**Shopping companion robot: product brief**

**What and for whom**
- A shopping cart robot on four wheeled legs, with a lifting basket and a walker's handlebar.
- Supermarkets will lend it to older customers who cannot carry shopping home. It scans and weighs the goods, gives support on the walk, and follows its user.
- Pilot fleet: 50 a year, looked after by the shops' own technicians.

**Carrying**
- 20 kg of shopping in a basket of at least 80 litres.
- Raises the full basket by at least 250 mm for unloading, and holds it without power.

**Support**
- The handlebar bears 1,000 N downward, anywhere along it, without the robot tipping or sinking.
- When rolling, the bar's lowest setting is no higher than 950 mm, with at least 150 mm of adjustment above that.

**Moving**
- Walks along at 1.0 m/s and turns round in a 1.0 m aisle.
- Stands on a 10° ramp with the power off, yet staff can push a dead robot away.

**Size and mass**
- At most 550 mm wide and 850 mm long, and 1,150 mm high when parked.
- At most 60 kg, so that two people can lift it into a van.

**Safety**
- Notices people on every side, and stops before it touches them.
- One control within the user's reach stops it. No single fault may keep the wheels driven.

**Power and environment**
- 48 V system; two hours of use on a charge.
- The shops' chargers give 54.6 V at 5 A.
- Pavements and shop floors, light rain, spilled milk.

**Who makes it**
- A robot builder with a general machine, sheet-metal, welding and printing shop. Outside suppliers cover castings, forgings, extrusions, plastics, rubber, circuit boards, finishing and catalogue drive parts.

# The design

**What a leaning person does to the robot**

I budget 44.5 kg, but the pieces add up to about 51 kg: body 25.7, basket and carrier 6.5, four legs 18.8. I calculate with 51 kg, or 71 kg loaded.

The bar is 371 mm behind the middle and the axles are 262 mm from it. So 1,000 N on the bar puts 1,000 × (371 + 262) / 524 = 1,210 N on the rear pair. Robot and shopping add about 360 N, which makes 780 N a leg. On a corner of the bar, one leg takes about 1.2 kN.

The centre of mass is an estimated 33 mm behind the middle. The empty robot then tips at 500 × (262 − 33) / 109 = 1,050 N. That is too close, so all axles must move 25 mm outward: 500 × (287 − 33) / 84 = 1,510 N. This case fixes the wheelbase and keeps the battery low and forward.

**Where the height comes from**

| Choice | Taken | Alternative | Why it loses |
|---|---|---|---|
| Leg | Hip and knee, links of 200 mm | Telescopic leg | 220 mm of travel must rise beside the basket, where 21 mm are free |
| | | One 200 mm swinging arm | From a hip 117 mm above the axle it lifts the body by only 83 mm |
| Steering | Speed difference of the sides | Pivoting wheels | Four more drives, with their leads and seals, in the legs |
| Basket lift | Screw and two rails behind the basket | Scissor below | It covers the battery hatch |
| | | Belt hoist | 260 N hang on one brake |

With two joints, each axle stays on its upright line. The hip then works against a lever of only 23 mm, and the knee carries the load. The knees fold toward the middle of the body, so the legs add nothing to its length.

**One motor core for twelve drives**

Hips, knees and wheels share a frameless motor of 0.66 N m rated torque, its housing, sleeve and servo drive. The wheels differ in reducer, brake, end cup and output.

- **Knee:** lifting the loaded robot off its stops takes 180 N × 0.176 m = 32 N m. The motor gives 0.66 × 75 × 0.8 = 39.6 N m. A crossed roller bearing carries the output.
- **Knee brake:** 2 N m × 75 = 150 N m. At the lowest rolling height, 1,000 N on the middle of the bar asks 780 N × 0.173 m = 135 N m. On a corner, with the axles moved, it asks 1.2 kN × 0.188 m = 226 N m, so the knees need 3.5 N m brakes, which hold about 260 N m and may be longer. The reducer allows 100 N m at peak and 250 N m only in a stop, so its maker must confirm that it can hold this load.
- **Wheel:** a turn on the spot at a friction of 0.8 takes 0.8 × 174 N × 262/318 × 0.065 m = 7.5 N m. The motor gives 0.66 × 12.25 × 0.92 = 7.4 N m, and the reducer allows 20 N m for short pulls.
- **Wheel brake:** four times 0.3 N m × 12.25 give 226 N at the tread. That stops 71 kg with 0.32 g. A latching lever between the tyres frees each wheel by hand.

Parked, the knee brakes should carry nothing. Each thigh therefore lies on a 7075 stop on its shank. With 1.2 kN on one leg, the stop takes 1.2 × 176/83 = 2.5 kN, about 110 MPa in its 14 mm neck.

The thigh is twisted, because the wheel's middle stands 35 mm outside its plane. The walls beside its cable way are 10 mm thick, and the crank at each end has a root radius of 8 mm. I estimate about 80 MPa there in every loaded turn, so it needs a fatigue test.

**A basket that rises through the deck**

Carrier, basket and load make 26.5 kg, or 260 N; the lift is rated for 400 N. At 600 rpm the Tr12 × 3 screw gives 30 mm/s, so 300 mm take 10 s. Its lead angle of about 5° is below the friction angle, and the motor has a power-off brake, so it holds without power.

Two arms of 20 × 35 × 2.5 tube carry the tray. Each sees 130 N × 0.26 m = 34 N m, or 16 MPa. The mast posts are machined on their own and bolted in with 1 mm of shift at each end, so frame welds do not pull the rails out of line.

The basket's walls are nearly plumb where they pass the deck, and a brush closes the gap. Two rollers steady the rim. Four load cells weigh the goods; if the basket catches, they tell the lift to back off.

**A handle tied to the frame, not to the skin**

The 25 × 2 stainless bar stands on two M8 standoffs and a rear pin, all fixed to a hoop inside the shell. If the 13 mm pin took all 1,000 N, it would see 1,000 × 30 / 213 = 140 MPa.

**Pieces and processes for fifty robots**

| Pieces | Material | Process, and what it asks |
|---|---|---|
| Shell halves | ABS, 2.5 mm | Cut flat, draped hot: upright walls, one bend radius |
| Deck, rim, lamp lenses | ABS, PC | Routed or milled from sheet |
| Shell and deck mounts, roller holders | ABS | Printed solid |
| Basket | HDPE | Rotomoulded closed, mouth routed out |
| Keel tub, trays, hatch, strap, shelf | 5052-H32 | Laser-cut, folded where needed |
| Frame, carrier | 6061-T6 | Sawn or laser-cut, and welded; critical holes and faces cut afterwards |
| Bumper rails | 6063-T6 | Bent tube |
| Thighs, shanks | 6061-T6 | Milled from plate; each shape fits left and right |
| Drive housings, cups, noses | 6061-T6 | Turned, with mating bores cut in one chucking |
| Hubs, sleeves, cable tubes | 7075-T6 | Turned |
| Axles | 42CrMo4 | Turned, hexagons milled |
| Leg covers | ASA | Injection moulded in aluminium tools |
| Tyres, bumpers | Rubber, foam | Moulded |

Motors, reducers, brakes, bearings, rails, lift screw, sensors, controllers and battery are bought.

**Eyes, stops and leads**

Six radars look out through the shell on all sides. The robot slows for obstacles within 1.65 m and stops for them at 0.45 m. From 1.1 m/s on the level it needs about 0.19 m to brake and 0.11 m to react.

The stop control opens the contactor and also drops the drives' torque-off line. A grey knob that also selects the modes would be hard to know as a stop. The 68 mm knob is therefore red, on a yellow ring of 80 mm, and only stops: a push latches it, a turn lets it go. The modes are chosen on the touch display. One 4 mm lead passes each hip and knee through an 11 mm tube. Plugs in thigh and shank let a leg come off.

**Assembly and service**

Drives are built on the bench; the wheel drives are closed in their shanks, because the release lever would not pass the bore. Keel, frame and lift come next, then shell, handle and deck. Legs are bolted on from outside, and the basket drops in last. For the battery, lift out the basket, undo four tray screws, open the hatch and take off the strap. The computer needs basket, deck, handle and rear shell off.

**Check against the brief**

| Target | Verdict |
|---|---|
| 50 a year | Not shown: it means about one robot a week, so the shop's hours for each have to be worked out |
| 550 × 850 × 1,150 mm | Met: 479 × 752 × 1,032 |
| 60 kg | Met: about 51 kg, though over my budget |
| 20 kg, 80 litres | Met: knee and lift carry it; about 110 litres |
| Lift 250 mm, hold unpowered | Met: 300 mm; screw and motor brake hold it |
| 1,000 N on the bar | Parked: 5% in hand against tipping, but on an estimated centre of mass; this and the bar's strength at its corners are to be tested. Raised: on the middle the brakes hold, but 135 N m is above the reducer's 100 N m peak, so its maker must confirm it; missed away from the middle, where a knee brake slips and the body sinks to its stop |
| Bar height | Met: 838 to 1,033 mm when rolling |
| 1.0 m/s, 1.0 m aisle | Speed met on the level: 1.1 m/s. Aisle missed: the turning circle is 0.83 m, but the robot stops 0.21 m short of anything beside its handle, so it needs about 1.25 m. In turns it must stop at 0.06 m instead: 0.83 + 2 × 0.06 = 0.95 m, which leaves 25 mm a side for turning off the middle. At 0.3 m/s it needs 0.045 m, but the radars have to prove it |
| 10° ramp, pushable | Ramp met: holds on 18°. Pushing isn't shown: levers free the brakes, but the drag of the four wheel drives has to be measured |
| Stops before contact | To be tested. Down a 10° ramp the wheel brakes need about 0.5 m from full speed, more than the 0.45 m, so the controller holds it to 0.8 m/s there: 0.22 m to brake and 0.08 m to react |
| One stop control, no single fault | Within reach: 88 mm ahead of the bar. Two channels; a fault analysis is to be done, and both are to be tested |
| Two hours at 48 V | To be tested: 576 Wh allow 288 W on average |
| Shops' charger | Met: the charging input takes 54.6 V at 5 A; 12 Ah need 2.4 h, and somewhat more as the current falls at the end |
| Scanning, following, rain and spills | To be tested |

**What is open, and what must change**

- A backward pull of about 140 N on the bar lifts the front wheels, and less does so when raised. A user could fall, so the rear legs must set their wheels further back whenever it gives support. How far, and whether it is enough, has to be worked out: it costs hip torque, the wheels must clear the user's feet, and at the lowest bar setting the knees come near the floor after about 50 mm, which gives only 500 × (287 + 50 − 33) / 838 = 180 N. For turns in a 1.0 m aisle the wheels must draw in again, where the risk stays.
- The shank's nose clears the floor by only 6 mm when raised. That is too little for uneven pavements, so it must be cut back, which gives about 12 mm; the buyer has to name the highest edge on the way.
- Handle and knee covers stand outside the bumpers, so the bumpers are a last resort. Unless the stopping tests prove the radars enough, both need contact strips of their own.
- The whole basket rises, so its floor stays about 570 mm below the rear rim. Whether users can reach that deep is a question for the buyer.
- The modes are chosen on the touch display, which some older users may find harder than a knob. They must try it before its screens are settled.
- Hips and knees have no hand release, as the body would drop. A way to lower a robot that dies raised has yet to be worked out.
- Parked, only about 6 mm lie between inner tyre and thigh. The drives turn the wheels only with the body 25 mm or more higher, but staff who push a dead robot must keep their fingers clear. Each leg needs a guard over this gap.

**What comes next**

The model that follows has none of the changes below yet.

1. Settle where the wheels stand, repeat the leg's sums, and have the knee's reducer confirmed. With the axles 25 mm further out, the parked knees come 40 mm lower, so the fits round the folded leg must be worked out again.
2. Add the knee brakes and the guards, and cut back the shanks' noses.
3. Try the closer stop in turns, do the fault analysis and the open tests, and settle the other open points. Release waits for all three steps.

design.py (build123d, millimetres) builds the pieces and their assembly, and ends with product, the parts list, where each made piece names the folder of its shop programs. Its other words: bodies: what moves as one, the first standing still; joins: how the copies of a body hold; joints: a tree, each at 0 in the pose drawn; stops: copies that meet at the end of a range; couples: gears, screws, belts and cables; rolls: how it runs on the floor; cables: drawn only; order: each copy with the way it comes from, and how far; show: about six seconds of the product at work; along: threaded on before the wire is fixed; bends: pressed aside as the other moves; carries: the load of its use; yearly: how many are made in a year; spec: the ratings, loads, sizes and flows of such a product; drives: what moves each axis; tools: tool points with their payload. Part 1 of 4:

FILE: design.py
"""A shopping companion on four wheeled legs with a lifting basket. The handle is at the rear, -y."""

import math
from functools import cache

from build123d import *


# Body
WIDTH, LENGTH, CORNER = 400, 688, 66
REAR_HEIGHT, SLOPE = 835, 16
SHELL = 2.5
SEAM_Y, SEAM_GAP = 0, 0.6
KEEL_WIDTH, KEEL_Z, KEEL_R = 246, 66, 30
WELL_Z, WELL_R = 240, 20
TUB, TUB_BEND = 2, 3
SHELL_PLAY = 0.5
RIM_WIDTH, RIM_THICK, RIM_EDGE = 17, 6, 2
RIM_PLAY, STRIP_WIDTH, STRIP_THICK, STRIP_GROOVE = 0.3, 5, 1.6, 2  # LED strip
DECK_THICK, DECK_OPENING, DECK_OPENING_Y = 12, (361, 562, 46), 57.5
PLUMB_EDGE_Y, PLUMB_EDGE_R, BRUSH = -217, 50, (1, 5)  # the opening's rear end stands plumb, 5 from the basket; the brush's depth and width
ROLLER, ROLLER_HUB, ROLLER_Z, ROLLER_GAP, ROLLER_PIN, ROLLER_PRESS, ROLLER_WALL = (18, 8), (9, 9), 995, 1, (5, 30), 0.03, 3
GLASS, GLASS_Y = (354, 104, 3), -283
GLASS_TAPE = 1
DISPLAY, DISPLAY_AT = (200, 74, 6), (15, -283)
READER, READERS_AT = (24, 16, 12), [(-150, -246), (150, -246)]
KNOB_AT, KNOB_D, KNOB_HEIGHT, KNOB_EDGE = (-134, -294), 68, 17, 6
KNOB_GAP, KNOB_PUSH, KNOB_TURN, KNOB_SHAFT, KNOB_BORE, KNOB_RELIEF, PANEL_HOLE = 6, 5, 60, 10, 11, (30, 1.5), 22.3
STOP_RING = (80, 27, 0.5)  # the yellow ground of the red knob, which ends 0.5 above it when pushed
LAMP_Z, LAMP_R, LAMP_WIDTH, LAMP_HEIGHT, LAMP_EDGE = 548, 80, 28, 11, 10
LAMP_BOARD_WIDTH, BOARD, LED_ROOM, LAMP_SCREW_ANGLES, LAMP_LEAD_ANGLE = 14, 1.6, 2, (90, 210, 330), 270
LAMP_BED, LAMP_PILOT, LAMP_HOLE, GASKET, GASKET_ROOM = 14.8, (1.7, 8.5), 2.7, (24, 1.5), (25, 1)
BUMPER_Z, BUMPER_R, BUMPER_STRAIGHT, BUMPER_ARC = 351, 28, 45, 70
BACKING, BACKING_ARC, BUMPER_SCREW_Y, BUMPER_SCREW_ANGLE, BUMPER_LEAD_Y, BUMPER_PULL = (4, 24), 77, -34, 55, -14, 30
MOUNT, MOUNTS_Y, DECK_MOUNTS_Y, DECK_INSERT = (15, 24, 20), (-225, -70, 30, 225), (-210, -40, 40, 210), (4, 5)
SIDE_SOCKET_AT, SWITCH_DEEP, SOCKET_DEEP = (-255, 740), 40, 30  # main switch and charge socket, under the handle's arms
HANDLE_D, HANDLE_WALL, HANDLE_R, HANDLE_Z, HANDLE_OUT, HANDLE_END, CAP_HEIGHT = 25, 2, 95, 813, 27, -21, 8
STANDOFF_D, STANDOFF_Y, STANDOFF_IN, STANDOFF_FLARE = 13, -44, 4, (16, 2)
HANDLE_BLOCK, PIN_THREAD = (30, 16, 33), 12

# Basket: width, rear, front, corner radius and height of four level sections
BASKET_LOW, BASKET_HIGH = (339, -198, 297, 34, 300), (352, -212, 319.5, 46, 1040)
BASKET_MIDDLE = [(350, -211, 310, 45, 540), (351, -211.5, 318.5, 45, 670)]  # the walls that pass the deck are plumb within 1, so no gap closes on the way down
BASKET_WALL, BASKET_EDGE, BASKET_PROUD, BASKET_MOUTH, BASKET_MOUTH_Y = 3, 6, 3, (336, 536, 38), 55.5

# Legs
HIP_Y, HIP_Z, AXLE_Y = 285, 182, 262
WHEEL_D, TYRE_WIDTH, TYRE_EDGE, TRACK = 130, 26.5, 4, 360
LINK = 200  # hip to knee and knee to axle
HIP_RANGE, KNEE_RANGE = 120, 150
THIGH_R, THIGH_HALF, THIGH_COVER, THIGH_EDGE = 45, 12, 8, 5
THIGH_WAIST, THIGH_WEB, THIGH_WALL, THIGH_FLOOR, THIGH_WINDOW = 30, 6, 4, 3, 16
THIGH_WAIST_WALL = 10  # the two walls beside the cable way carry the leg's twist
THIGH_ROOT_R = 8  # the root of each crank, which every turn bends to and fro
THIGH_EARS = [(-36, 0), (78, 21), (78, -21)]
EDGE_STRIP, EDGE_STRIP_X, EDGE_LEAD_HOLE = (5, 3), (-15, 155), 3
FOLD_STOP, FOLD_STOP_HEAD, FOLD_STOP_NECK, FOLD_STOP_SPIGOT, FOLD_STOP_ANGLE = (18, 16), (7.5, 5.5), (14, 1.5), (10, 4), 3
ROLLING_RISE = 25  # the body rises so far off its stops before a wheel turns
SHANK_THICK, SHANK_EDGE = 26, 1.5
SHANK_NOSE = (27, 35)  # centre beyond the axle, and radius: the end lies 3 under the treads
SHANK_WHEEL_R, SHANK_WHEEL_ROOM = 53, 98  # the underside clears the floor by 12, and by 6 when raised, for paving studs and grit
SHANK_KNEE_R, SHANK_NECK, SHANK_BLEND, SHANK_WALL = 52, (170, 27), 30, 4.5
SHANK_KNEE_WEB, SHANK_WHEEL_WEB, SHANK_FLOOR, SHANK_CHANNEL = 12, 10, 3, (156, 16)
SHANK_EARS = [(62, 33), (62, -33), (119, 17), (119, -17)]
LEVER_ANGLE, LEVER_SWING, LEVER_R, LEVER_WIDE, LEVER_NOTCH = 55, 20, 74, 8, (27, 5)  # the wheel brake's hand release
PLUG, PLUG_CLIP, THIGH_PLUG_X, SHANK_PLUG_X = (26, 13, 11), (16, 9), 77, 100
KNEE_COVER_BASE = (52, 96, 37)  # radius, tail's centre and radius
KNEE_COVER = [(0, 51, 70, 38), (13, 50, 66, 36), (27, 47, 56, 32), (37, 41, 44, 26), (42, 32, 34, 18)]  # height, then as the base; the dome ends a finger's 25 short of the tyre
COVER_WALL, COVER_SEAT, HEAD_WELL_R, DRAFT, EAR_R, EAR_THREAD, MILL_R = 2, 2.5, 3.1, 1, 5, 8, 4.5
RIM_D, RIM_WALL, WHEEL_WEB, WHEEL_HUB, SPOKES, SPOKE, HUB_RECESS = 117, 2.5, 2.5, 6, 5, 6, 26

# Drives, along their axis from the output face
NOSE_Z, SEAL_Z, CROSS_Z, FLANGE_Z, CARRIER_Z, RING_Z, HOUSING_Z, MOUNT_Z = 0.5, 1.5, 5, 11, 13, 15, 18, 22
PILOT_END, GEAR_END, SLEEVE_Z, ROTOR_Z, CORE_Z, COLLAR_Z, STACK_END = 28, 32, 33, 35.5, 37.5, 42, 46.5
BRAKE_Z, HOUSING_END, CUP_Z, BRAKE_END, CORE_END, SLEEVE_END, ENCODER_Z, CUP_FLOOR, CUP_END = 50, 52, 54, 60, 60.5, 61.5, 63, 66, 71
FLANGE_D, PILOT_D, COLLAR_D, WAIST_D, CUP_D, CUP_BORE, CUP_FLANGE = 98, 82, 81.5, 75, 70, 66, 3
RING_D, RING_BORE, STATOR_D, ROTOR_BORE, SHAFT_D, SHAFT_STEP, TUBE_BORE = 70, 63, 69, 30, 15, 17, 11
OUTPUT_PILOT, OUTPUT_PILOT_HIGH, PILOT_DEPTH, OUTPUT_BORE, HUB_D, SEAL_D = 40, 3, 3.3, 28, 66, 72
CROSS_ROLLER, THIN_BEARING, AXLE_BEARING, AXLE_SEAL = (60, 76, 8), (15, 24, 5), (15, 32, 9), (20, 26, 4)
MOUNT_CIRCLE, OUTPUT_CIRCLE, CUP_CIRCLE, BOARD_CIRCLE = 90, 50, 76, 56
SLEEVE_LIP, SLEEVE_FLATS, CARRIER_FLATS, CARRIER_END, AXLE_HEX, AXLE_THREAD, WHEEL_WASHER = 22, 28, 15.4, 26, 11, 12, (18, 6.4, 1.6)
GEAR_BEARING_Z, RACE, BOSS_D, CUP_THREAD, BOARD_THREAD, CIRCLIP_GROOVE = 10.5, 5, 36, 6.5, 3, (14.3, 1.1)  # DIN 471
LEAD_D, LEAD_HOLE, LEAD_Z, BUSH_FLANGE = 4, 5.5, 63, (9, 1.5)
BRAKE_DISC, BRAKE_PLATE, ENCODER_D, ENCODER_LAND, ENCODER_GAP = (52, 2.5), 1.2, 38, 2.5, 1
TERMINAL_R, TERMINAL_THICK, TERMINAL_PLAY, PIN_D, PIN_PITCH, SOCKET_HIGH, SOCKET_FUNNEL, BOARD_LEAD_HOLE = 29.3, 4, 0.6, 1.2, 3.5, 3, (2.8, 1), 6
DOWEL, DOWEL_PRESS, DOWEL_PLAY, CUP_DOWEL, CUP_DOWEL_SEAT, STATOR_KEY, STATOR_KEY_Z = 3, 0.02, 0.1, 12, 5, 8, 44.5
JOINT_RATIO, WHEEL_RATIO = 75, (1 + 120 / 48) ** 2  # 76 pins on a 58 circle; two stages of module 0.5, sun 48, ring 120
SLIP, NIP, BEARING_PRESS, LEAD_IN, COUNTERSINK = 0.05, 0.15, 0.012, 0.4, 2.24

# Chassis and lift
BRACKET_THICK, BRACKET_R, TIE_D, TIE_THREAD, TIES_AT, BRACKET_ANGLE = 8, 52, 12, 15, [(58, 32), (58, -32)], 45
SILL, SILL_WALL, SILL_Y, HEAD_WAY = 20, 2, (-278, 275), 10
MAST, MAST_WALL, MAST_X, MAST_FACE, RAIL_SEAT, SEAT_RUN_OUT = (20, 30), 4, 80, -238, 1, 22
POST_PLUG, POST_PLUG_PLAY, POST_WELD, POST_STOCK, POST_SLACK_HOLE = 14, 0.2, 1.5, 0.5, 8  # each end of a mast post shifts 1 either way, to set the rails by the carrier
REAR_POST_X, VENT_Z, SIDE_POST = 110, 40, (12, 20)
GUARD, GUARD_WALL, GUARD_Z = (10, 20), 1.5, 365
RADAR, RADAR_EARS, RADAR_PILOT, RADAR_Y, RADAR_LEAD_Z = (40, 9, 32), (50, 3), 2.3, 150, 392
FOOT_THICK, FOOT_FRONT, HEAD_THICK, PLATE_HALF = 6, -224, 4, 125
HOOP, HOOP_Z = (8, 30), 791
FRAME_SCREW_X, FOOT_SCREW_Y = 152, -250
STROKE, LIFT_LEAD, LIFT_SCREW_Y, LIFT_NUT_Z, BELT_CENTRES, PULLEY_D, PULLEY_Z = 300, 3, -243, 440, 57, 22.2, 214
RAIL, RAIL_Z, RAIL_PITCH, BLOCK, BLOCK_HOLES, RAIL_HIGH = (15, 10, 480), 280, 40, (32, 59), 25, 16  # MGN15H
LIFT_SLEEVE, LEG_BUFFER = (15, 10, 14), (15, 8)  # a finger's 25 stay free between buffer and thigh
SWITCHES_Z = (290, 750)  # they sense a block's steel body 2 before it meets its stop
THRUST_WAY, MOTOR_WAY, MOTOR_SLACK_HOLE = 22, 24, 4.5  # the motor shifts in its holes to tension the belt
BACK_PLATE, BACK_STOCK, BACK_BAR, BACK_Z, BLOCK_SINK, NUT_SINK = (196, 11.5), 0.5, 40, 246, (6.5, 5), (8, 5.5)
ARM, ARM_WALL, ARM_END, SPANNER_WAY = (20, 35), 2.5, 205, 12
CELL_HIGH, CELLS_Y, TRAY, TRAY_LIP, TRAY_FLARE, TRAY_INSET, MAT = 12, (-110, 190), 2, 30, 20, 1.5, 3
DRIP_TRAY, DRAIN_D, WELL_DRAIN_AT, KEEL_DRAINS = (280, 1), 8, (164, 160), [(0, -285), (-70, 300), (70, 300)]
BATTERY, BATTERY_Y, STRAP, STRAP_TAB, STRAP_SCREW_AT, PAD, PAD_ROOM = (90, 200, 120), 87, (1.5, 50, 21), (50, 70), (12, 114), (40, 25, 3), 2
HATCH_OPENING, HATCH_Y, HATCH_LAP, HATCH_SCREW_PAIRS, HATCH_GASKET, HATCH_GASKET_ROOM = (110, 342, 6), 43, 13, 5, 3, 2  # the hatch passes between the carrier's arms
CLIP, CLIP_WAY, CLIPS_Y, CLIPS_Z = (15, 30, 8.4), (26, 6.4), (-40, 140), (150, 222)
POWER_BOARD, POWER_BOARD_Y, POWER_BOARD_POSTS, BOARD_STANDOFF = (170, 76), -85, (160, 66), 8
INLET_X, SOCKET_ROW, CAN_SOCKET_Y = -75, -24, 20
SOCKETS_X = {"front left": -50, "rear left": -32, "lift": -16, "chopper": -1, "rear right": 15, "front right": 33, "safety": 51}
SHELF, SHELF_Z, SHELF_SCREWS_Z, SHELF_LEAD_X, GROMMET_HOLE = (196, 370, 1.5), 585, (-165, 165), -61, 12
SHELF_WAIST, SHELF_LAND = (144, 300), 10
SENSOR_BRACKET, SENSOR_BRACKET_Y = (100, 150, 30, 2), 318
CAMERA, CAMERA_WINDOW, LOW_CAMERA_Z, LIDAR, LIDAR_WINDOW, LIDAR_Z = (90, 24, 23.5), (80, 16), 195, (38, 38, 23.5), (30, 30), 125
REST_X = 139
# Bought boxes: size, place on the shelf or the keel floor, and the distance of their two tapped holes
SHELF_UNITS = {"Computer": ((110, 100, 40), (0, 120), 90), "Safety controller": ((100, 70, 30), (0, 20), 80), "Motion controller": ((100, 60, 22), (0, -60), 80),
               "Lift driver": ((56, 46, 20), (-32, -135), 40), "Light driver": ((56, 46, 16), (32, -135), 40)}
KEEL_UNITS = {"Contactor": ((50, 36, 48), (-55, -165), 36), "Converter": ((100, 60, 28), (35, -165), 80), "Brake chopper": ((100, 40, 25), (0, -235), 80)}

CLEAR = {2: 2.4, 3: 3.4, 4: 4.5, 5: 5.5, 6: 6.6, 8: 9}
PITCH = {2: 0.4, 3: 0.5, 4: 0.7, 5: 0.8, 6: 1, 8: 1.25}
SIDES = (-1, 1)


def polar(r, angle):
    return r * math.cos(math.radians(angle)), r * math.sin(math.radians(angle))


def bolt_circle(d, count, start=0):
    return [polar(d / 2, start + 360 * k / count) for k in range(count)]


def corners(w, h):
    return [(a * w / 2, b * h / 2) for a in SIDES for b in SIDES]


def place(origin, x_dir, z_dir):
    return Plane(origin=origin, x_dir=x_dir, z_dir=z_dir).location


MOUNT_HOLES, CASE_HOLES = bolt_circle(MOUNT_CIRCLE, 6, 30), bolt_circle(MOUNT_CIRCLE, 2)
OUTPUT_HOLES, HUB_HOLES = bolt_circle(OUTPUT_CIRCLE, 6, 30), bolt_circle(OUTPUT_CIRCLE, 2)
CUP_HOLES, BOARD_HOLES = bolt_circle(CUP_CIRCLE, 4, 45), bolt_circle(BOARD_CIRCLE, 3, 60)
LEAD_HOLES = [polar(24, s * 20) for s in SIDES]
MOTOR_PINS, BRAKE_PINS, WHEEL_BRAKE_PINS = (330, 3), (30, 2), (30, 4)  # angle and count; a wheel brake's outer two are its release switch
CUP_DOWEL_AT, STATOR_KEY_AT = (0, CUP_CIRCLE / 2), Plane.XZ.shift_origin((0, 0, STATOR_KEY_Z))  # on opposite sides
LAMP_HOLES, LAMP_LEAD = [polar(LAMP_R, a) for a in LAMP_SCREW_ANGLES], polar(LAMP_R, LAMP_LEAD_ANGLE)
THRUST_HOLES, MOTOR_HOLES, TOP_BUSH_HOLES = bolt_circle(35, 4, 45), bolt_circle(35, 4), [(-17, 0), (17, 0)]

TILT = math.radians(SLOPE)
TOP = Plane((0, 0, REAR_HEIGHT + LENGTH / 2 * math.tan(TILT)), x_dir=(1, 0, 0), z_dir=(0, -math.sin(TILT), math.cos(TILT)))
TOP_LENGTH = round(LENGTH / math.cos(TILT))
INSIDE_X, INSIDE_Y = WIDTH / 2 - SHELL - SHELL_PLAY, LENGTH / 2 - SHELL - SHELL_PLAY
CORNER_X, CORNER_Y = WIDTH / 2 - CORNER, LENGTH / 2 - CORNER
FLOOR_Z, FRAME_Z = KEEL_Z + TUB, WELL_Z + TUB
SILL_X, SIDE_POST_X, CROSS_Y, MOUNT_X = INSIDE_X - SILL / 2, INSIDE_X - SIDE_POST[0] / 2, SILL_Y[1] - SILL / 2, WIDTH / 2 - SHELL - MOUNT[0] / 2
FOOT_TOP, HEAD_Z = FRAME_Z + FOOT_THICK, HOOP_Z - HEAD_THICK
MAST_FRONT = MAST_FACE + RAIL_SEAT
MAST_Y, MAST_BACK, MOTOR_Y = MAST_FRONT - MAST[1] / 2, MAST_FRONT - MAST[1], LIFT_SCREW_Y - BELT_CENTRES
RAIL_HOLES = [RAIL_PITCH * (k + 0.5) for k in range(RAIL[2] // RAIL_PITCH)]
BLOCKS_Z = (RAIL_Z + BLOCK[1] / 2, RAIL_Z + RAIL[2] - STROKE - BLOCK[1] / 2)
LIFT_STOPS_Z = (RAIL_Z - LIFT_SLEEVE[0] / 2, RAIL_Z + RAIL[2] + LIFT_SLEEVE[0] / 2)
BACK_Y = MAST_FACE + RAIL_HIGH
TRAY_Z, TRAY_Y = BASKET_LOW[4] - MAT - TRAY, (BASKET_LOW[1] + BASKET_LOW[2]) / 2
TRAY_INSIDE = (BASKET_LOW[0] - 2 * TRAY_INSET, BASKET_LOW[2] - BASKET_LOW[1] - 2 * TRAY_INSET)
ARM_TOP = TRAY_Z - CELL_HIGH
CELLS_AT = [(s * MAST_X, y) for s in SIDES for y in CELLS_Y]
BLOCK_SCREWS = [(s * MAST_X + a, z + b) for s in SIDES for z in BLOCKS_Z for a, b in corners(BLOCK_HOLES, BLOCK_HOLES)]
NUT_SCREWS = [(a, LIFT_NUT_Z + b) for a, b in corners(28, 18)]
FRAME_SCREWS = [(s * FRAME_SCREW_X, y) for y in (FOOT_SCREW_Y, CROSS_Y) for s in SIDES]
MOUNTS_AT = [(s * MOUNT_X, y) for y in MOUNTS_Y for s in SIDES]
DECK_SCREWS = [tuple(TOP.from_local_coords((0, y, -DECK_THICK - MOUNT[2] / 2)))[1:] for y in DECK_MOUNTS_Y]
STRAP_TOP = BATTERY[2] + PAD_ROOM
STRAP_SCREWS = corners(2 * STRAP_SCREW_AT[0], 2 * STRAP_SCREW_AT[1])
STRAP_NUTS = [(x, y + BATTERY_Y) for x, y in STRAP_SCREWS]
HATCH_SCREWS = [(s * (HATCH_OPENING[0] + HATCH_LAP) / 2, HATCH_Y + (k / (HATCH_SCREW_PAIRS - 1) - 0.5) * (HATCH_OPENING[1] + HATCH_LAP)) for k in range(HATCH_SCREW_PAIRS) for s in SIDES]
HATCH_Z = FRAME_Z + DRIP_TRAY[1] + HATCH_GASKET_ROOM
MAST_SCREWS = [(s * MAST_X, MAST_Y) for s in SIDES]
POWER_BOARD_HOLES = corners(*POWER_BOARD_POSTS) + [(0, -POWER_BOARD_POSTS[1] / 2)]
POWER_BOARD_AT = [(x, y + POWER_BOARD_Y) for x, y in POWER_BOARD_HOLES]
SENSOR_FOOT_SCREWS = [(s * 35, SENSOR_BRACKET_Y - 20) for s in SIDES]
SENSOR_SCREWS = [(s * 22.5, LOW_CAMERA_Z) for s in SIDES] + [(s * 13, LIDAR_Z) for s in SIDES]
SHELF_SCREWS = [(s * MAST_X, z) for s in SIDES for z in SHELF_SCREWS_Z]
SHELF_UNIT_SCREWS, KEEL_UNIT_SCREWS = ([(x + s * apart / 2, y) for _, (x, y), apart in units.values() for s in SIDES] for units in (SHELF_UNITS, KEEL_UNITS))

# The folded leg: the knee lies one link from both hip and axle.
FOLD = math.hypot(HIP_Y - AXLE_Y, HIP_Z - WHEEL_D / 2)
KNEE_OUT = math.sqrt(LINK**2 - FOLD**2 / 4) / FOLD
KNEE_Y = (HIP_Y + AXLE_Y) / 2 - KNEE_OUT * (HIP_Z - WHEEL_D / 2)
KNEE_Z = (HIP_Z + WHEEL_D / 2) / 2 + KNEE_OUT * (HIP_Y - AXLE_Y)
# The fold stop's flat lies on the thigh's waist. Each shank has its hole twice, for a left and a right leg.
WAIST_R = (LINK**2 / 4 + THIGH_WAIST**2 - THIGH_R**2) / (2 * (THIGH_R - THIGH_WAIST))
FOLD_STOP_OUT = math.sqrt(WAIST_R**2 - (FOLD_STOP[0] / 2) ** 2 + FOLD_STOP_HEAD[0] ** 2) - FOLD_STOP_HEAD[0]
FOLD_STOP_AT = Vector(LINK / 2, THIGH_WAIST + WAIST_R) + Vector(*polar(FOLD_STOP_OUT, FOLD_STOP_ANGLE - 90))
FOLD_STOP_ON_SHANK = (Vector(LINK, 0) - FOLD_STOP_AT).rotate(Axis.Z, 2 * math.degrees(math.asin(FOLD / 2 / LINK)))
FOLD_STOP_HOLES = [(FOLD_STOP_ON_SHANK.X, s * FOLD_STOP_ON_SHANK.Y) for s in SIDES]
THIGH_X, SHANK_X = KEEL_WIDTH / 2 + MOUNT_Z, (TRACK - SHANK_THICK) / 2
OUTER_TYRE_Z, INNER_TYRE_Z = MOUNT_Z - 1 - TYRE_WIDTH, MOUNT_Z + SHANK_THICK + 1
OUTER_HUB_Z, INNER_HUB_Z = GEAR_BEARING_Z - RACE - 0.1, CUP_FLOOR + AXLE_BEARING[2] + RACE + 0.1
RESTS_AT = [(sx * REST_X, sy * round(KNEE_Y)) for sy in SIDES for sx in SIDES]


# Sketches and features that many pieces share
def section(*points):
    """Half the section of a round piece from (diameter, z), or (diameter, z, chamfer)."""
    flat, out = [Vector(p[0] / 2, p[1]) for p in points], []
    for k, p in enumerate(points):
        near = (flat[k - 1], flat[(k + 1) % len(flat)])
        out += [flat[k] + (q - flat[k]).normalized() * p[2] for q in near] if len(p) > 2 else [flat[k]]
    return Face(Wire.make_polygon([(p.X, 0, p.Y) for p in out]))


def ring(outside, bore, z0, z1):
    return section((bore, z0), (outside, z0), (outside, z1), (bore, z1))


def holes(points, d, z0, z1, plane=Plane.XY):
    for x, y in points:
        add(Solid.make_cylinder(d / 2, abs(z1 - z0), Plane(plane.from_local_coords((x, y, min(z0, z1))), z_dir=plane.z_dir)), mode=Mode.SUBTRACT)


def drill_depth(d, depth):
    return depth + 2 * PITCH[d]


def tapped(points, d, z, depth, way=-1, plane=Plane.XY):
    """Blind threads from the face at z, each with its deeper core hole."""
    holes(points, d, z, z + way * depth, plane)
    holes(points, d - PITCH[d], z, z + way * drill_depth(d, depth), plane)


def countersunk(points, d, z):
    deep = (COUNTERSINK - 1) * d / 2
    for x, y in points:
        add(Solid.make_cone(d / 2, COUNTERSINK * d / 2, deep, Plane((x, y, z - deep))), mode=Mode.SUBTRACT)


def block(x0, x1, y0, y1, z0, z1, mode=Mode.ADD):
    add(Solid.make_box(x1 - x0, y1 - y0, z1 - z0, Plane((x0, y0, z0))), mode=mode)


def flats(across, z0, z1):
    for s in SIDES:
        block(-20, 20, *sorted((s * across / 2, s * 20)), z0, z1, Mode.SUBTRACT)


def rounded(w, h, r, x=0, y=0, z=0):
    with BuildSketch(Plane.XY.offset(z)) as sketch:
        with Locations((x, y)):
            RectangleRounded(w, h, r)
    return sketch.sketch


def double_d(d, across, z):
    with BuildSketch(Plane.XY.offset(z)) as sketch:
        Circle(d / 2)
        Rectangle(d + 2, across, mode=Mode.INTERSECT)
    return sketch.sketch


def hexagon(across, z=0):
    with BuildSketch(Plane.XY.offset(z)) as sketch:
        RegularPolygon(across / 2, 6, major_radius=False)
    return sketch.sketch


def egg(r0, x1, r1, z=0):
    """Two circles, at the origin and at x1, with their common tangents."""
    angle = math.degrees(math.acos((r0 - r1) / x1))
    (a, b), (c, d) = polar(r0, angle), polar(r1, angle)
    with BuildSketch(Plane.XY.offset(z)) as sketch:
        with BuildLine():
            ThreePointArc((a, b), (-r0, 0), (a, -b))
            Line((a, -b), (x1 + c, -d))
            ThreePointArc((x1 + c, -d), (x1 + r1, 0), (x1 + c, d))
            Line((x1 + c, d), (a, b))
        make_face()
    return sketch.sketch


def sharp(sketch):
    """The corners of a sketch at which its outline kinks."""
    found = []
    for v in sketch.vertices():
        ways = [e.tangent_at(k) for e in sketch.edges() for k in (0, 1) if (e.position_at(k) - Vector(v)).length < 1e-5]
        if abs(ways[0].dot(ways[1])) < 0.995:
            found.append(v)
    return found


def milled(pocket):
    """A pocket's outline with the inside corners that the cutter leaves."""
    return Face(pocket.face().outer_wire().offset_2d(-MILL_R).offset_2d(MILL_R))


def folded(points, radii, thick):
    """The section of a bent sheet in XZ, from the corners of its middle line and the inside radii."""
    with BuildSketch(Plane.XZ) as sketch:
        with BuildLine() as line:
            Polyline(*points)
            for p, r in zip(points[1:-1], radii):
                fillet(line.vertices().sort_by_distance(p)[0], r + thick / 2)
        left, right = (line.wire().offset_2d(thick / 2, side=s, closed=False) for s in (Side.LEFT, Side.RIGHT))
        ends = [Edge.make_line(*(w.vertices().sort_by_distance(p)[0] for w in (left, right))) for p in (points[0], points[-1])]
        add(Face(Wire([*left.edges(), *right.edges(), *ends])))
    return sketch.sketch


def box_tube(w, h, wall, length):
    with BuildPart() as tube:
        with BuildSketch():
            Rectangle(w, h)
            Rectangle(w - 2 * wall, h - 2 * wall, mode=Mode.SUBTRACT)
        extrude(amount=length)
    return tube.part


ACROSS_X, ACROSS_Y = Plane.YZ, Plane.XZ  # (y, z) along +x, and (x, z) along -y


# Skin
def bumper_holes(sx, sy):
    """Place, direction and size of the three holes that a bumper needs in the shell."""
    c, s = polar(1, BUMPER_SCREW_ANGLE)
    side = [((0, sy * (CORNER_Y + y), BUMPER_Z), (sx, 0, 0), d) for y, d in ((BUMPER_SCREW_Y, CLEAR[3]), (BUMPER_LEAD_Y, 5))]
    return side + [((sx * CORNER_X, sy * CORNER_Y, BUMPER_Z), (sx * c, sy * s, 0), CLEAR[3])]


def shell_half(sy):
    """One half of the shell, a sheet draped round two corners: its edges are square to the sheet."""
    inset = SHELL if sy > 0 else 0
    with BuildPart() as blank:
        extrude(rounded(WIDTH - 2 * inset, LENGTH - 2 * inset, CORNER - inset), amount=1100)
        split(bisect_by=TOP.offset(-RIM_THICK), keep=Keep.BOTTOM)
        block(-WIDTH, WIDTH, *sorted((SEAM_Y + sy * SEAM_GAP / 2, -sy * LENGTH)), 0, 1100, Mode.SUBTRACT)
        with BuildSketch(Plane.XZ) as front:
            Polygon((-KEEL_WIDTH / 2, KEEL_Z), (KEEL_WIDTH / 2, KEEL_Z), (KEEL_WIDTH / 2, WELL_Z), (WIDTH, WELL_Z), (WIDTH, 1200), (-WIDTH, 1200), (-WIDTH, WELL_Z), (-KEEL_WIDTH / 2, WELL_Z), align=None)
            fillet(front.vertices().filter_by(lambda v: v.Y == KEEL_Z), KEEL_R)
            fillet(front.vertices().filter_by(lambda v: v.Y == WELL_Z and abs(v.X) < WIDTH), WELL_R)
        extrude(amount=LENGTH, both=True, mode=Mode.INTERSECT)
    skin = [f for f in blank.faces() if abs(f.normal_at().Z) < 1e-6 and f.bounding_box().max.Z > LAMP_Z and f.normal_at().Y * sy > -0.5]
    with BuildPart() as shell:
        add(Solid.thicken(Shell(skin), sy * SHELL))
        wall = (-sy * CORNER_Y, -sy * LENGTH, ACROSS_Y)
        holes([(x, y + LAMP_Z) for x, y in LAMP_HOLES], LAMP_HOLE, *wall)
        holes([(LAMP_LEAD[0], LAMP_LEAD[1] + LAMP_Z)], 8, *wall)
        for sx in SIDES:
            for at, way, d in bumper_holes(sx, sy):
                holes([(0, 0)], d, 0, WIDTH, Plane(at, z_dir=way))
        sides = (-WIDTH, WIDTH, ACROSS_X)
        holes([(y, z) for y, z in DECK_SCREWS if (y - SEAM_Y) * sy > 0], CLEAR[3], *sides)
        if sy < 0:
            holes([(0, HANDLE_Z)], STANDOFF_D + 1, *wall)
            holes([(STANDOFF_Y, HANDLE_Z)], STANDOFF_FLARE[0] + 0.5, *sides)
            holes([SIDE_SOCKET_AT], PANEL_HOLE, *sides)
        else:  # sensor windows
            with BuildSketch(Plane.XZ):
                for z, (w, h) in ((LAMP_Z, CAMERA_WINDOW), (LOW_CAMERA_Z, CAMERA_WINDOW), (LIDAR_Z, LIDAR_WINDOW)):
                    add(rounded(w + 0.6, h + 0.6, 7.3, y=z))
            extrude(amount=-LENGTH, mode=Mode.SUBTRACT)
    return shell.part


def make_rear_shell():
    return shell_half(-1)


def make_front_shell():
    return shell_half(1)


def make_shell_mount():
    with BuildPart() as mount:
        extrude(rounded(MOUNT[0], MOUNT[1], 1), amount=MOUNT[2])
        holes([(0, 0)], 5, 0, MOUNT[2])  # for an M4 heat-set insert
    return mount.part


def make_deck_mount():
    with BuildPart() as mount:
        extrude(rounded(MOUNT[1], MOUNT[2], 1), amount=MOUNT[0])
        holes([(0, 0)], DECK_INSERT[0], 0, MOUNT[0])  # for an M3 heat-set insert
    return mount.part


def rim_outline(inset, z=0):
    return rounded(WIDTH - 2 * inset, TOP_LENGTH - 2 * inset, CORNER + 1 - inset, z=z)


def make_rim_diffuser():
    with BuildPart() as rim:
        extrude(rim_outline(0), amount=-RIM_THICK)
        extrude(rim_outline(RIM_WIDTH), amount=-RIM_THICK, mode=Mode.SUBTRACT)
        fillet(rim.faces().sort_by(Axis.Z)[-1].outer_wire().edges(), RIM_EDGE)
        extrude(strip_groove(), amount=STRIP_GROOVE, mode=Mode.SUBTRACT)
    return rim.part


def strip_groove(play=1):
    middle, half = WIDTH / 2 - MOUNT_X, STRIP_WIDTH / 2 + play
    with BuildSketch(Plane.XY.offset(-RIM_THICK)) as groove:
        add(rim_outline(middle - half))
        add(rim_outline(middle + half), mode=Mode.SUBTRACT)
    return groove.sketch


def glass_outline(play=0):
    with BuildSketch() as glass:
        with Locations((0, GLASS_Y)):
            Rectangle(GLASS[0] + 2 * play, GLASS[1] + 2 * play)
        fillet(glass.vertices().group_by(Axis.Y)[0], CORNER - RIM_WIDTH - 5 + play)
        fillet(glass.vertices().group_by(Axis.Y)[-1], 4 + play)
    return glass.sketch


def deck_windows():
    return [rounded(DISPLAY[0] + 4, DISPLAY[1] + 4, MILL_R, *DISPLAY_AT)] + [rounded(READER[0] + 4, READER[1] + 4, MILL_R, *at) for at in READERS_AT]


DECK_LEAD_HOLE, DECK_LEAD_D = (28, 10 - TOP_LENGTH / 2), 4


def deck_outline():
    return rounded(2 * INSIDE_X, TOP_LENGTH - 8, CORNER, y=-2.5, z=-RIM_THICK)


def deck_opening():
    """Its rear corners keep stock for the plumb cut."""
    wide, long, r = DECK_OPENING
    with BuildSketch() as opening:
        with Locations((0, DECK_OPENING_Y)):
            Rectangle(wide, long)
        fillet(opening.vertices().group_by(Axis.Y)[0], PLUMB_EDGE_R + 4)
        fillet(opening.vertices().group_by(Axis.Y)[-1], r)
    return opening.sketch


def plumb_edge():
    long = 2 * PLUMB_EDGE_R + 20
    return rounded(DECK_OPENING[0], long, PLUMB_EDGE_R, y=PLUMB_EDGE_Y + long / 2)


def plumb_prism(outline):
    """An upright prism through the deck, in the deck's coordinates."""
    return Solid.extrude(outline.face(), (0, 0, 1200)).moved(TOP.location.inverse())


def make_deck():
    with BuildPart() as deck:
        extrude(deck_outline(), amount=RIM_THICK - DECK_THICK)
        extrude(rim_outline(RIM_WIDTH + RIM_PLAY), amount=-RIM_THICK)
        for window in [deck_opening(), *deck_windows()]:
            extrude(window, amount=-DECK_THICK, mode=Mode.SUBTRACT)
        add(plumb_prism(plumb_edge()), mode=Mode.SUBTRACT)
        extrude(glass_outline(1), amount=-GLASS[2] - GLASS_TAPE, mode=Mode.SUBTRACT)
        holes([KNOB_AT], PANEL_HOLE, 0, -DECK_THICK)
        holes([DECK_LEAD_HOLE], DECK_LEAD_D, -RIM_THICK, -DECK_THICK)  # for the strip's lead
    return deck.part


def basket_section(size, wall=0):
    wide, rear, front, r, z = size
    return rounded(wide - 2 * wall, front - rear - 2 * wall, r - wall, y=(rear + front) / 2, z=z + wall)


def brush_strip():
    """It lines the deck's opening, and its pile reaches the basket all round."""
    deep, wide = BRUSH
    with BuildPart() as brush:
        extrude(deck_opening(), amount=-DECK_THICK)
        add(plumb_prism(plumb_edge()))
        extrude(rim_outline(0, -deep), amount=-wide, mode=Mode.INTERSECT)
        add(plumb_prism(basket_section((*BASKET_MIDDLE[1][:4], 0))), mode=Mode.SUBTRACT)
    return brush.part


# A roller on the diagonal of each front corner. Goods lean the basket forward into the pair, which holds its rim within 2 and in the middle, with 92 N each at most.
CORNER_DIAGONALS = [Pos(s * CORNER_X, CORNER_Y, ROLLER_Z) * Rot(0, 0, 90 - s * 45) for s in SIDES]
BASKET_CORNER = (BASKET_HIGH[0] / 2 - CORNER_X + BASKET_HIGH[2] - CORNER_Y - 2 * BASKET_HIGH[3]) / math.sqrt(2) + BASKET_HIGH[3]
ROLLER_OUT = round(BASKET_CORNER + ROLLER_GAP + ROLLER[0] / 2, 1)


def roller_holder(diagonal):
    """A fork under the deck's corner."""
    (pin, wide), half = ROLLER_PIN, ROLLER_HUB[1] / 2 + 0.3
    low, back = -pin / 2 - 2 * ROLLER_WALL, math.floor(math.sqrt((INSIDE_X - CORNER_X) ** 2 - (wide / 2) ** 2))
    with BuildPart() as holder:
        block(ROLLER_OUT - pin / 2 - ROLLER_WALL, back, -wide / 2, wide / 2, low, 40)
        split(bisect_by=Plane(diagonal.inverse() * TOP.offset(-DECK_THICK).location), keep=Keep.BOTTOM)
        block(0, CORNER, -half, half, low, ROLLER[0] / 2 + 1, Mode.SUBTRACT)
        holes([(ROLLER_OUT, 0)], pin - ROLLER_PRESS, -wide, wide, ACROSS_Y)
    return holder.part


def make_left_roller_holder():
    return roller_holder(CORNER_DIAGONALS[0])


def make_right_roller_holder():
    return roller_holder(CORNER_DIAGONALS[1])


def make_knob():
    wide, deep = KNOB_RELIEF
    with BuildPart() as knob:
        revolve(section((0, KNOB_HEIGHT), (0, KNOB_BORE), (KNOB_SHAFT, KNOB_BORE), (KNOB_SHAFT, deep, LEAD_IN), (wide, deep), (wide, 0), (KNOB_D, 0, 1), (KNOB_D, KNOB_HEIGHT)), Axis.Z)
        fillet(knob.edges().group_by(Axis.Z)[-1].filter_by(GeomType.CIRCLE), KNOB_EDGE)
    return knob.part


def basket_body(wall):
    with BuildPart() as body:
        loft([basket_section(size, wall) for size in (BASKET_LOW, *BASKET_MIDDLE, BASKET_HIGH)], ruled=True)
        split(bisect_by=TOP.offset(BASKET_PROUD - wall), keep=Keep.BOTTOM)
        faces = body.faces().sort_by(Axis.Z)
        fillet(faces[0].edges() + faces[-1].edges(), BASKET_EDGE - wall)
    return body.part


def make_basket():
    with BuildPart() as basket:
        add(basket_body(0))
        add(basket_body(BASKET_WALL), mode=Mode.SUBTRACT)
        with BuildSketch(TOP.offset(BASKET_PROUD)):
            add(rounded(*BASKET_MOUTH, y=BASKET_MOUTH_Y))
        extrude(amount=BASKET_WALL + 0.5, both=True, mode=Mode.SUBTRACT)
    return basket.part


def led_pockets(z=0):
    """Room for the LEDs, between the three screw bosses."""
    with BuildSketch(Plane.XY.offset(z)) as pockets:
        for angle in LAMP_SCREW_ANGLES:
            SlotArc(Edge.make_circle(LAMP_R, start_angle=angle + 8, end_angle=angle + 112), LAMP_BOARD_WIDTH - 2)
    return pockets.sketch


def lamp_ring(wide, z0, z1):
    return ring(2 * LAMP_R + wide, 2 * LAMP_R - wide, z0, z1)


LAMP_BOARD_Z = GASKET_ROOM[1]


def make_lamp_lens():
    with BuildPart() as lens:
        revolve(lamp_ring(LAMP_WIDTH, 0, LAMP_HEIGHT), Axis.Z)
        fillet(lens.edges().filter_by(GeomType.CIRCLE).group_by(Axis.Z)[-1], LAMP_EDGE)
        revolve(lamp_ring(GASKET_ROOM[0], 0, LAMP_BOARD_Z), Axis.Z, mode=Mode.SUBTRACT)
        revolve(lamp_ring(LAMP_BED, 0, LAMP_BOARD_Z + BOARD), Axis.Z, mode=Mode.SUBTRACT)
        extrude(led_pockets(LAMP_BOARD_Z + BOARD), amount=LED_ROOM, dir=(0, 0, 1), mode=Mode.SUBTRACT)
        holes(LAMP_HOLES, LAMP_PILOT[0], 0, LAMP_PILOT[1])
    return lens.part


def make_lamp_board():
    with BuildPart() as board:
        revolve(lamp_ring(LAMP_BOARD_WIDTH, 0, BOARD), Axis.Z)
        holes(LAMP_HOLES, LAMP_HOLE, 0, BOARD)
    return board.part


def make_lamp_gasket():
    """Squeezed by a third when the lens's lips meet the shell."""
    wide, thick = GASKET
    with BuildPart() as gasket:
        revolve(lamp_ring(wide, 0, thick), Axis.Z)
        holes(LAMP_HOLES, LAMP_HOLE, 0, thick)
        holes([LAMP_LEAD], 8, 0, thick)
    return gasket.part


def round_corner(profile, straight, arc):
    """A profile in XZ led along the side of the body and round its corner, about the corner's centre."""
    with BuildPart() as bar:
        extrude(profile, amount=straight, dir=(0, -1, 0))
        revolve(profile, Axis.Z, arc)
    return bar.part


@cache
def bumper_body():
    with BuildSketch(Plane.XZ) as profile:
        with Locations((CORNER, 0)):
            Circle(BUMPER_R)
    with BuildPart() as body:
        add(round_corner(profile.sketch, BUMPER_STRAIGHT, BUMPER_ARC))
        with Locations(Location((CORNER, -BUMPER_STRAIGHT, 0), (90, 0, 0)), Rot(0, 0, BUMPER_ARC) * Location((CORNER, 0, 0), (-90, 0, 0))):
            Sphere(BUMPER_R, arc_size1=0, align=(Align.CENTER, Align.CENTER, Align.MIN))
        extrude(rounded(WIDTH, LENGTH, CORNER, -CORNER_X, -CORNER_Y), amount=2 * BUMPER_R, both=True, mode=Mode.SUBTRACT)
    return body.part


def backing_bar():
    return round_corner(ring(2 * (CORNER + BACKING[0]), 2 * CORNER, -BACKING[1] / 2, BACKING[1] / 2), BUMPER_STRAIGHT, BACKING_ARC)


def contact_strip():
    with BuildPart() as strip:
        add(round_corner(ring(2 * (CORNER + BACKING[0] + 4), 2 * (CORNER + BACKING[0]), -6, 6), BUMPER_STRAIGHT - 2, BACKING_ARC - 1))
    return strip.part


def bumper_groove():
    """Room for backing and contact strip. Its ends lie along the way the foam is pushed on."""
    band = Plane.XY.rotated((0, 0, BUMPER_PULL))
    ends = [band.to_local_coords(Vector(*p)).Y for p in ((CORNER + BACKING[0] + 4, -BUMPER_STRAIGHT), polar(CORNER + BACKING[0] + 4, BACKING_ARC))]
    with BuildPart() as groove:
        for out, high in ((BACKING[0], BACKING[1]), (BACKING[0] + 4, 12)):
            extrude(rounded(WIDTH + 2 * out, LENGTH + 2 * out, CORNER + out, -CORNER_X, -CORNER_Y), amount=high / 2, both=True)
        add(Solid.make_box(2 * CORNER, ends[1] - ends[0], 2 * BUMPER_R, Plane(band.from_local_coords((0, ends[0], -BUMPER_R)), x_dir=band.x_dir)), mode=Mode.INTERSECT)
    return groove.part


def make_bumper():
    with BuildPart() as bumper:
        add(bumper_body())
        add(bumper_groove(), mode=Mode.SUBTRACT)
    return bumper.part


def make_bumper_backing():
    with BuildPart() as backing:
        add(backing_bar())
        holes([(BUMPER_SCREW_Y, 0)], 3, 0, WIDTH, ACROSS_X)
        holes([(BUMPER_LEAD_Y, 0)], 5, 0, WIDTH, ACROSS_X)
        holes([(0, 0)], 3, 0, WIDTH, Plane((0, 0, 0), z_dir=(*polar(1, BUMPER_SCREW_ANGLE), 0)))
    return backing.part


HANDLE_X, HANDLE_Y = WIDTH / 2 + HANDLE_OUT, LENGTH / 2 + HANDLE_OUT
HANDLE_GAP, HOOP_INSIDE = HANDLE_OUT - HANDLE_D / 2, SHELL + SHELL_PLAY + HOOP[0]
STANDOFF_LENGTH, PIN_INSIDE = HANDLE_GAP + STANDOFF_IN, HOOP_INSIDE + HANDLE_BLOCK[1]


def make_handle():
    with BuildPart() as handle:
        with BuildLine() as path:
            FilletPolyline((-HANDLE_X, HANDLE_END), (-HANDLE_X, -HANDLE_Y), (HANDLE_X, -HANDLE_Y), (HANDLE_X, HANDLE_END), radius=HANDLE_R)
        with BuildSketch(Plane((-HANDLE_X, HANDLE_END, 0), z_dir=(0, -1, 0))):
            Circle(HANDLE_D / 2)
            Circle(HANDLE_D / 2 - HANDLE_WALL, mode=Mode.SUBTRACT)
        sweep(path=path.wire())
        holes([(STANDOFF_Y, 0)], STANDOFF_D, -HANDLE_X, HANDLE_X, ACROSS_X)
        holes([(0, 0)], STANDOFF_D, 0, HANDLE_Y, ACROSS_Y)
    return handle.part


def make_handle_cap():
    spigot = HANDLE_D - 2 * HANDLE_WALL - 0.3
    with BuildPart() as cap:
        revolve(section((0, -3), (spigot, -3, LEAD_IN), (spigot, 0), (HANDLE_D, 0), (HANDLE_D, CAP_HEIGHT), (0, CAP_HEIGHT)), Axis.Z)
        fillet(cap.edges().group_by(Axis.Z)[-1].filter_by(GeomType.CIRCLE), CAP_HEIGHT - 1)
    return cap.part


def make_handle_standoff():
    """One for each side; its foot spreads the screw's load on the spacer."""
    d, (foot, high) = STANDOFF_D - SLIP, STANDOFF_FLARE
    with BuildPart() as standoff:
        revolve(section((8, 0), (foot, 0, 0.3), (foot, high, 0.3), (d, high + 1), (d, STANDOFF_LENGTH, LEAD_IN), (8, STANDOFF_LENGTH)), Axis.Z)
    return standoff.part


def make_handle_pin():
    """The rear standoff runs on, solid, into a reamed seat in the frame: 1000 N on the bar bend it with 140 MPa."""
    d, (flare, high) = STANDOFF_D - SLIP, STANDOFF_FLARE
    with BuildPart() as pin:
        revolve(section((0, -PIN_INSIDE), (d, -PIN_INSIDE, 1), (d, HANDLE_GAP - high - 0.5), (flare, HANDLE_GAP - 0.5), (flare, HANDLE_GAP), (d, HANDLE_GAP),
                        (d, STANDOFF_LENGTH, LEAD_IN), (0, STANDOFF_LENGTH)), Axis.Z)
        tapped([(0, 0)], 6, -PIN_INSIDE, PIN_THREAD, 1)
    return pin.part


def make_handle_block():
    wide, deep, high = HANDLE_BLOCK
    with BuildPart() as seat:
        Box(wide, deep, high, align=(Align.CENTER, Align.CENTER, Align.MIN))
        holes([(0, HANDLE_Z - HOOP_Z)], STANDOFF_D, -deep, deep, ACROSS_Y)
    return seat.part


# Chassis
def make_keel_tub():
    x, z0, z1 = KEEL_WIDTH / 2 - TUB / 2, KEEL_Z + TUB / 2, WELL_Z + TUB / 2
    with BuildPart() as tub:
        extrude(folded([(-INSIDE_X, z1), (-x, z1), (-x, z0), (x, z0), (x, z1), (INSIDE_X, z1)], (TUB_BEND, KEEL_R - TUB, KEEL_R - TUB, TUB_BEND), TUB), amount=INSIDE_Y, both=True)
        extrude(rounded(2 * INSIDE_X, 2 * INSIDE_Y, INSIDE_X - CORNER_X), amount=FRAME_Z + 1, mode=Mode.INTERSECT)
        through = (-WIDTH, WIDTH, ACROSS_X)
        for sy in SIDES:
            holes([(sy * HIP_Y, HIP_Z)], PILOT_D + 0.2, *through)
            holes([(sy * HIP_Y + a, HIP_Z + b) for a, b in MOUNT_HOLES], CLEAR[4], *through)
        holes(FRAME_SCREWS, 6.4, WELL_Z, FRAME_Z)  # for M5 clinch nuts
        holes(STRAP_NUTS, 5.4, KEEL_Z, FLOOR_Z)  # for M4 clinch nuts
        holes(MOUNTS_AT, CLEAR[4], WELL_Z, FRAME_Z)
        holes(KEEL_UNIT_SCREWS + SENSOR_FOOT_SCREWS, CLEAR[4], KEEL_Z, FLOOR_Z)
        holes(POWER_BOARD_AT, 4.2, KEEL_Z, FLOOR_Z)  # for M3 clinch standoffs
        holes(KEEL_DRAINS, DRAIN_D, KEEL_Z, FLOOR_Z)
        holes(corners(2 * WELL_DRAIN_AT[0], 2 * WELL_DRAIN_AT[1]), DRAIN_D, WELL_Z, FRAME_Z)
    return tub.part


def hatch_outline():
    wide, long, r = HATCH_OPENING
    return rounded(wide + 2 * HATCH_LAP, long + 2 * HATCH_LAP, r, y=HATCH_Y)

def make_battery_hatch():
    """In the keel's roof, over the battery, the fuses and their sockets. It needs no power: the basket lifts out, and the weigh tray has four screws."""
    with BuildPart() as hatch:
        extrude(hatch_outline(), amount=DRIP_TRAY[1])
        holes(HATCH_SCREWS, CLEAR[3], 0, DRIP_TRAY[1])
    return hatch.part


def make_hatch_gasket():
    """Squeezed by a third when the hatch meets its standoffs."""
    with BuildPart() as gasket:
        extrude(hatch_outline(), amount=HATCH_GASKET)
        extrude(rounded(*HATCH_OPENING, y=HATCH_Y), amount=HATCH_GASKET, mode=Mode.SUBTRACT)
        holes(HATCH_SCREWS, 5, 0, HATCH_GASKET)
    return gasket.part


def make_drip_tray():
    """Roofs the keel, sealed to the tub's flanges, the foot plate and the cross tube. What runs down the basket leaves by the flanges' drains."""
    (wide, thick), rear, front = DRIP_TRAY, FOOT_FRONT + 1, CROSS_Y - SILL / 2 - 1
    with BuildPart() as tray:
        extrude(rounded(wide, front - rear, 3, y=(rear + front) / 2), amount=thick)
        extrude(rounded(*HATCH_OPENING, y=HATCH_Y), amount=thick, mode=Mode.SUBTRACT)
        holes(HATCH_SCREWS, 4.2, 0, thick)  # for M3 clinch standoffs
    return tray.part


# The bracket's ties lie below and inboard of the hip, so its bolt circle is turned back by that angle, one way on each side.
BRACKET_HOLES = bolt_circle(MOUNT_CIRCLE, 12, BRACKET_ANGLE - 30)
TIE_LENGTH = KEEL_WIDTH - 2 * TUB - 2 * BRACKET_THICK


def bracket_outline():
    with BuildSketch() as outline:
        Circle(BRACKET_R)
        for x, y in TIES_AT:
            SlotCenterPoint((x / 2, y / 2), (x, y), 22)
        fillet(sharp(outline.sketch_local), 8)
    return outline.sketch


def make_hip_bracket():
    with BuildPart() as bracket:
        extrude(bracket_outline(), amount=BRACKET_THICK, dir=(0, 0, 1))
        holes([(0, 0)], PILOT_D, 0, BRACKET_THICK)
        chamfer(bracket.edges().filter_by(GeomType.CIRCLE).filter_by(lambda e: abs(e.radius - PILOT_D / 2) < 0.01).sort_by(Axis.Z)[-1], LEAD_IN)
        holes(BRACKET_HOLES, 4, 0, BRACKET_THICK)
        holes(TIES_AT, CLEAR[6], 0, BRACKET_THICK)
        countersunk(TIES_AT, 6, BRACKET_THICK)
    return bracket.part


def make_hip_tie():
    with BuildPart() as tie:
        revolve(section((0, 0), (TIE_D, 0, LEAD_IN), (TIE_D, TIE_LENGTH, LEAD_IN), (0, TIE_LENGTH)), Axis.Z)
        tapped([(0, 0)], 6, 0, TIE_THREAD, 1)
        tapped([(0, 0)], 6, TIE_LENGTH, TIE_THREAD)
    return tie.part


SILL_LENGTH, CROSS_LENGTH, POST_LENGTH, SIDE_POST_LENGTH = SILL_Y[1] - SILL_Y[0], 2 * (INSIDE_X - SILL), HEAD_Z - FOOT_TOP, HOOP_Z - FRAME_Z - SILL
SILL_HOLES = [(MOUNT_X - SILL_X, y - SILL_Y[0]) for y in MOUNTS_Y]
CROSS_HOLES = [(0, CROSS_LENGTH / 2 + s * FRAME_SCREW_X) for s in SIDES]
MAST_RAIL_HOLES = [(0, RAIL_Z + z - FOOT_TOP) for z in RAIL_HOLES]
MAST_STOP_HOLES = [(0, z - FOOT_TOP) for z in LIFT_STOPS_Z]
MAST_SHELF_HOLES = [(0, SHELF_Z + z - FOOT_TOP) for z in SHELF_SCREWS_Z]
MAST_SWITCH_HOLES = [(0, z + s * 7 - FOOT_TOP) for z in SWITCHES_Z for s in SIDES]
ARM_LENGTH = ARM_END - BACK_Y - BACK_PLATE[1]
ARM_HOLES = [(0, y - BACK_Y - BACK_PLATE[1]) for y in CELLS_Y]


def make_sill():
    with BuildPart() as sill:
        add(box_tube(SILL, SILL, SILL_WALL, SILL_LENGTH))
        holes(SILL_HOLES, CLEAR[4], -SILL, SILL, ACROSS_Y)
    return sill.part


def make_cross_tube():
    with BuildPart() as tube:
        add(box_tube(SILL, SILL, SILL_WALL, CROSS_LENGTH))
        holes(CROSS_HOLES, CLEAR[5], 0, SILL, ACROSS_Y)
        holes(CROSS_HOLES, HEAD_WAY, 0, -SILL, ACROSS_Y)
    return tube.part


def rail_seat():
    """Open to one side, with a datum edge for the rail on the other."""
    with BuildSketch(Plane((0, MAST[1] / 2, RAIL_Z + RAIL[2] / 2 - FOOT_TOP), x_dir=(-1, 0, 0), z_dir=(0, 1, 0))) as seat:
        with Locations((MAST[0] / 2 - RAIL[0] / 2 + MILL_R / 2, 0)):
            RectangleRounded(MAST[0] + MILL_R, RAIL[2] + 2 * SEAT_RUN_OUT, MILL_R)
    return seat.sketch


def make_mast_post():
    """Machined on its own and bolted between foot and head plate, so that no weld of the frame draws a rail."""
    with BuildPart() as post:
        add(box_tube(*MAST, MAST_WALL, POST_LENGTH))
        extrude(rail_seat(), amount=RAIL_SEAT, dir=(0, -1, 0), mode=Mode.SUBTRACT)
        holes(MAST_RAIL_HOLES, 3, 0, -MAST[1], ACROSS_Y)
        holes(MAST_STOP_HOLES, CLEAR[5], 0, -MAST[1], ACROSS_Y)
        holes(MAST_STOP_HOLES, HEAD_WAY, 0, MAST[1], ACROSS_Y)
        holes(MAST_SHELF_HOLES, 3, 0, MAST[1], ACROSS_Y)
        holes(MAST_SWITCH_HOLES, 3, 0, MAST[0], ACROSS_X)
    return post.part


def post_plug_outline():
    return rounded(*(size - 2 * MAST_WALL - POST_PLUG_PLAY for size in MAST), POST_WELD + 0.5)


def make_post_plug():
    """Its chamfer takes the weld, which is milled flush with the post's end."""
    with BuildPart() as plug:
        extrude(post_plug_outline(), amount=POST_PLUG)
        chamfer(plug.faces().sort_by(Axis.Z)[0].edges(), POST_WELD)
        holes([(0, 0)], 6, 0, POST_PLUG)
    return plug.part


def make_lift_stop():
    _, d, high = LIFT_SLEEVE
    with BuildPart() as stop:
        revolve(section((5, 0), (d - SLIP, 0, 0.2), (d - SLIP, high, LEAD_IN), (5, high)), Axis.Z)
    return stop.part


def make_rear_post():
    with BuildPart() as post:
        add(box_tube(SILL, SILL, SILL_WALL, POST_LENGTH))
        holes([(0, VENT_Z)], 3, 0, -SILL, ACROSS_Y)
    return post.part


def make_side_post():
    with BuildPart() as post:
        add(box_tube(*SIDE_POST, SILL_WALL, SIDE_POST_LENGTH))
        holes([(0, RADAR_LEAD_Z - FRAME_Z - SILL)], LEAD_HOLE, -SIDE_POST[1], SIDE_POST[1], ACROSS_Y)  # for the radars' lead
    return post.part


def make_foot_plate():
    x, rear = INSIDE_X - SILL, -INSIDE_Y
    with BuildPart() as plate:
        with BuildSketch():
            Polygon((-x, FOOT_FRONT), (-x, SILL_Y[0]), (-PLATE_HALF, rear), (PLATE_HALF, rear), (x, SILL_Y[0]), (x, FOOT_FRONT), align=None)
            for s in SIDES:  # ways for the cables
                add(rounded(60, 52, 10, s * 62, -304), mode=Mode.SUBTRACT)
        extrude(amount=FOOT_THICK)
        holes([(0, LIFT_SCREW_Y)], THRUST_WAY, 0, FOOT_THICK)
        holes([(0, MOTOR_Y)], MOTOR_WAY, 0, FOOT_THICK)
        holes([(a, b + LIFT_SCREW_Y) for a, b in THRUST_HOLES], 3, 0, FOOT_THICK)
        holes([(a, b + MOTOR_Y) for a, b in MOTOR_HOLES], MOTOR_SLACK_HOLE, 0, FOOT_THICK)
        holes(FRAME_SCREWS[:2], CLEAR[5], 0, FOOT_THICK)
        holes(MAST_SCREWS, POST_SLACK_HOLE, 0, FOOT_THICK)
    return plate.part


def make_head_plate():
    rear, front = -INSIDE_Y, MAST_FACE + 3
    with BuildPart() as plate:
        with BuildSketch():
            Polygon((-PLATE_HALF, rear), (PLATE_HALF, rear), (PLATE_HALF, rear + 30), (MAST_X + 16, front), (-MAST_X - 16, front), (-PLATE_HALF, rear + 30), align=None)
            add(rounded(150, 40, 10, 0, -293), mode=Mode.SUBTRACT)
            with Locations((0, LIFT_SCREW_Y + 10)):
                SlotCenterToCenter(20, 14, rotation=90, mode=Mode.SUBTRACT)
        extrude(amount=HEAD_THICK)
        holes([(a, b + LIFT_SCREW_Y) for a, b in TOP_BUSH_HOLES], 4, 0, HEAD_THICK)
        holes(MAST_SCREWS, POST_SLACK_HOLE, 0, HEAD_THICK)
    return plate.part


def inner_u(thick, end):
    """Half width, rear, end and radius of the middle line of a U that lies just inside the shell."""
    return INSIDE_X - thick / 2, INSIDE_Y - thick / 2, end, INSIDE_X - CORNER_X - thick / 2


HOOP_PATH, GUARD_PATH = inner_u(HOOP[0], SEAM_Y + SIDE_POST[1] / 2), inner_u(GUARD[0], SEAM_Y - SIDE_POST[1] / 2)
# Three radars stand on each bumper rail, one on each leg of the U, with their x along it
RADARS_ON_RAIL = [Pos(x, y, GUARD[1] / 2) * Rot(0, 0, turn) for x, y, turn in ((-GUARD_PATH[0], -RADAR_Y, -90), (0, -GUARD_PATH[1], 0), (GUARD_PATH[0], -RADAR_Y, 90))]
RADAR_HOLES = [(s * RADAR_EARS[0] / 2, 0) for s in SIDES]
RADAR_SCREWS = [tuple((at * Pos(x, y)).position)[:2] for at in RADARS_ON_RAIL for x, y in RADAR_HOLES]
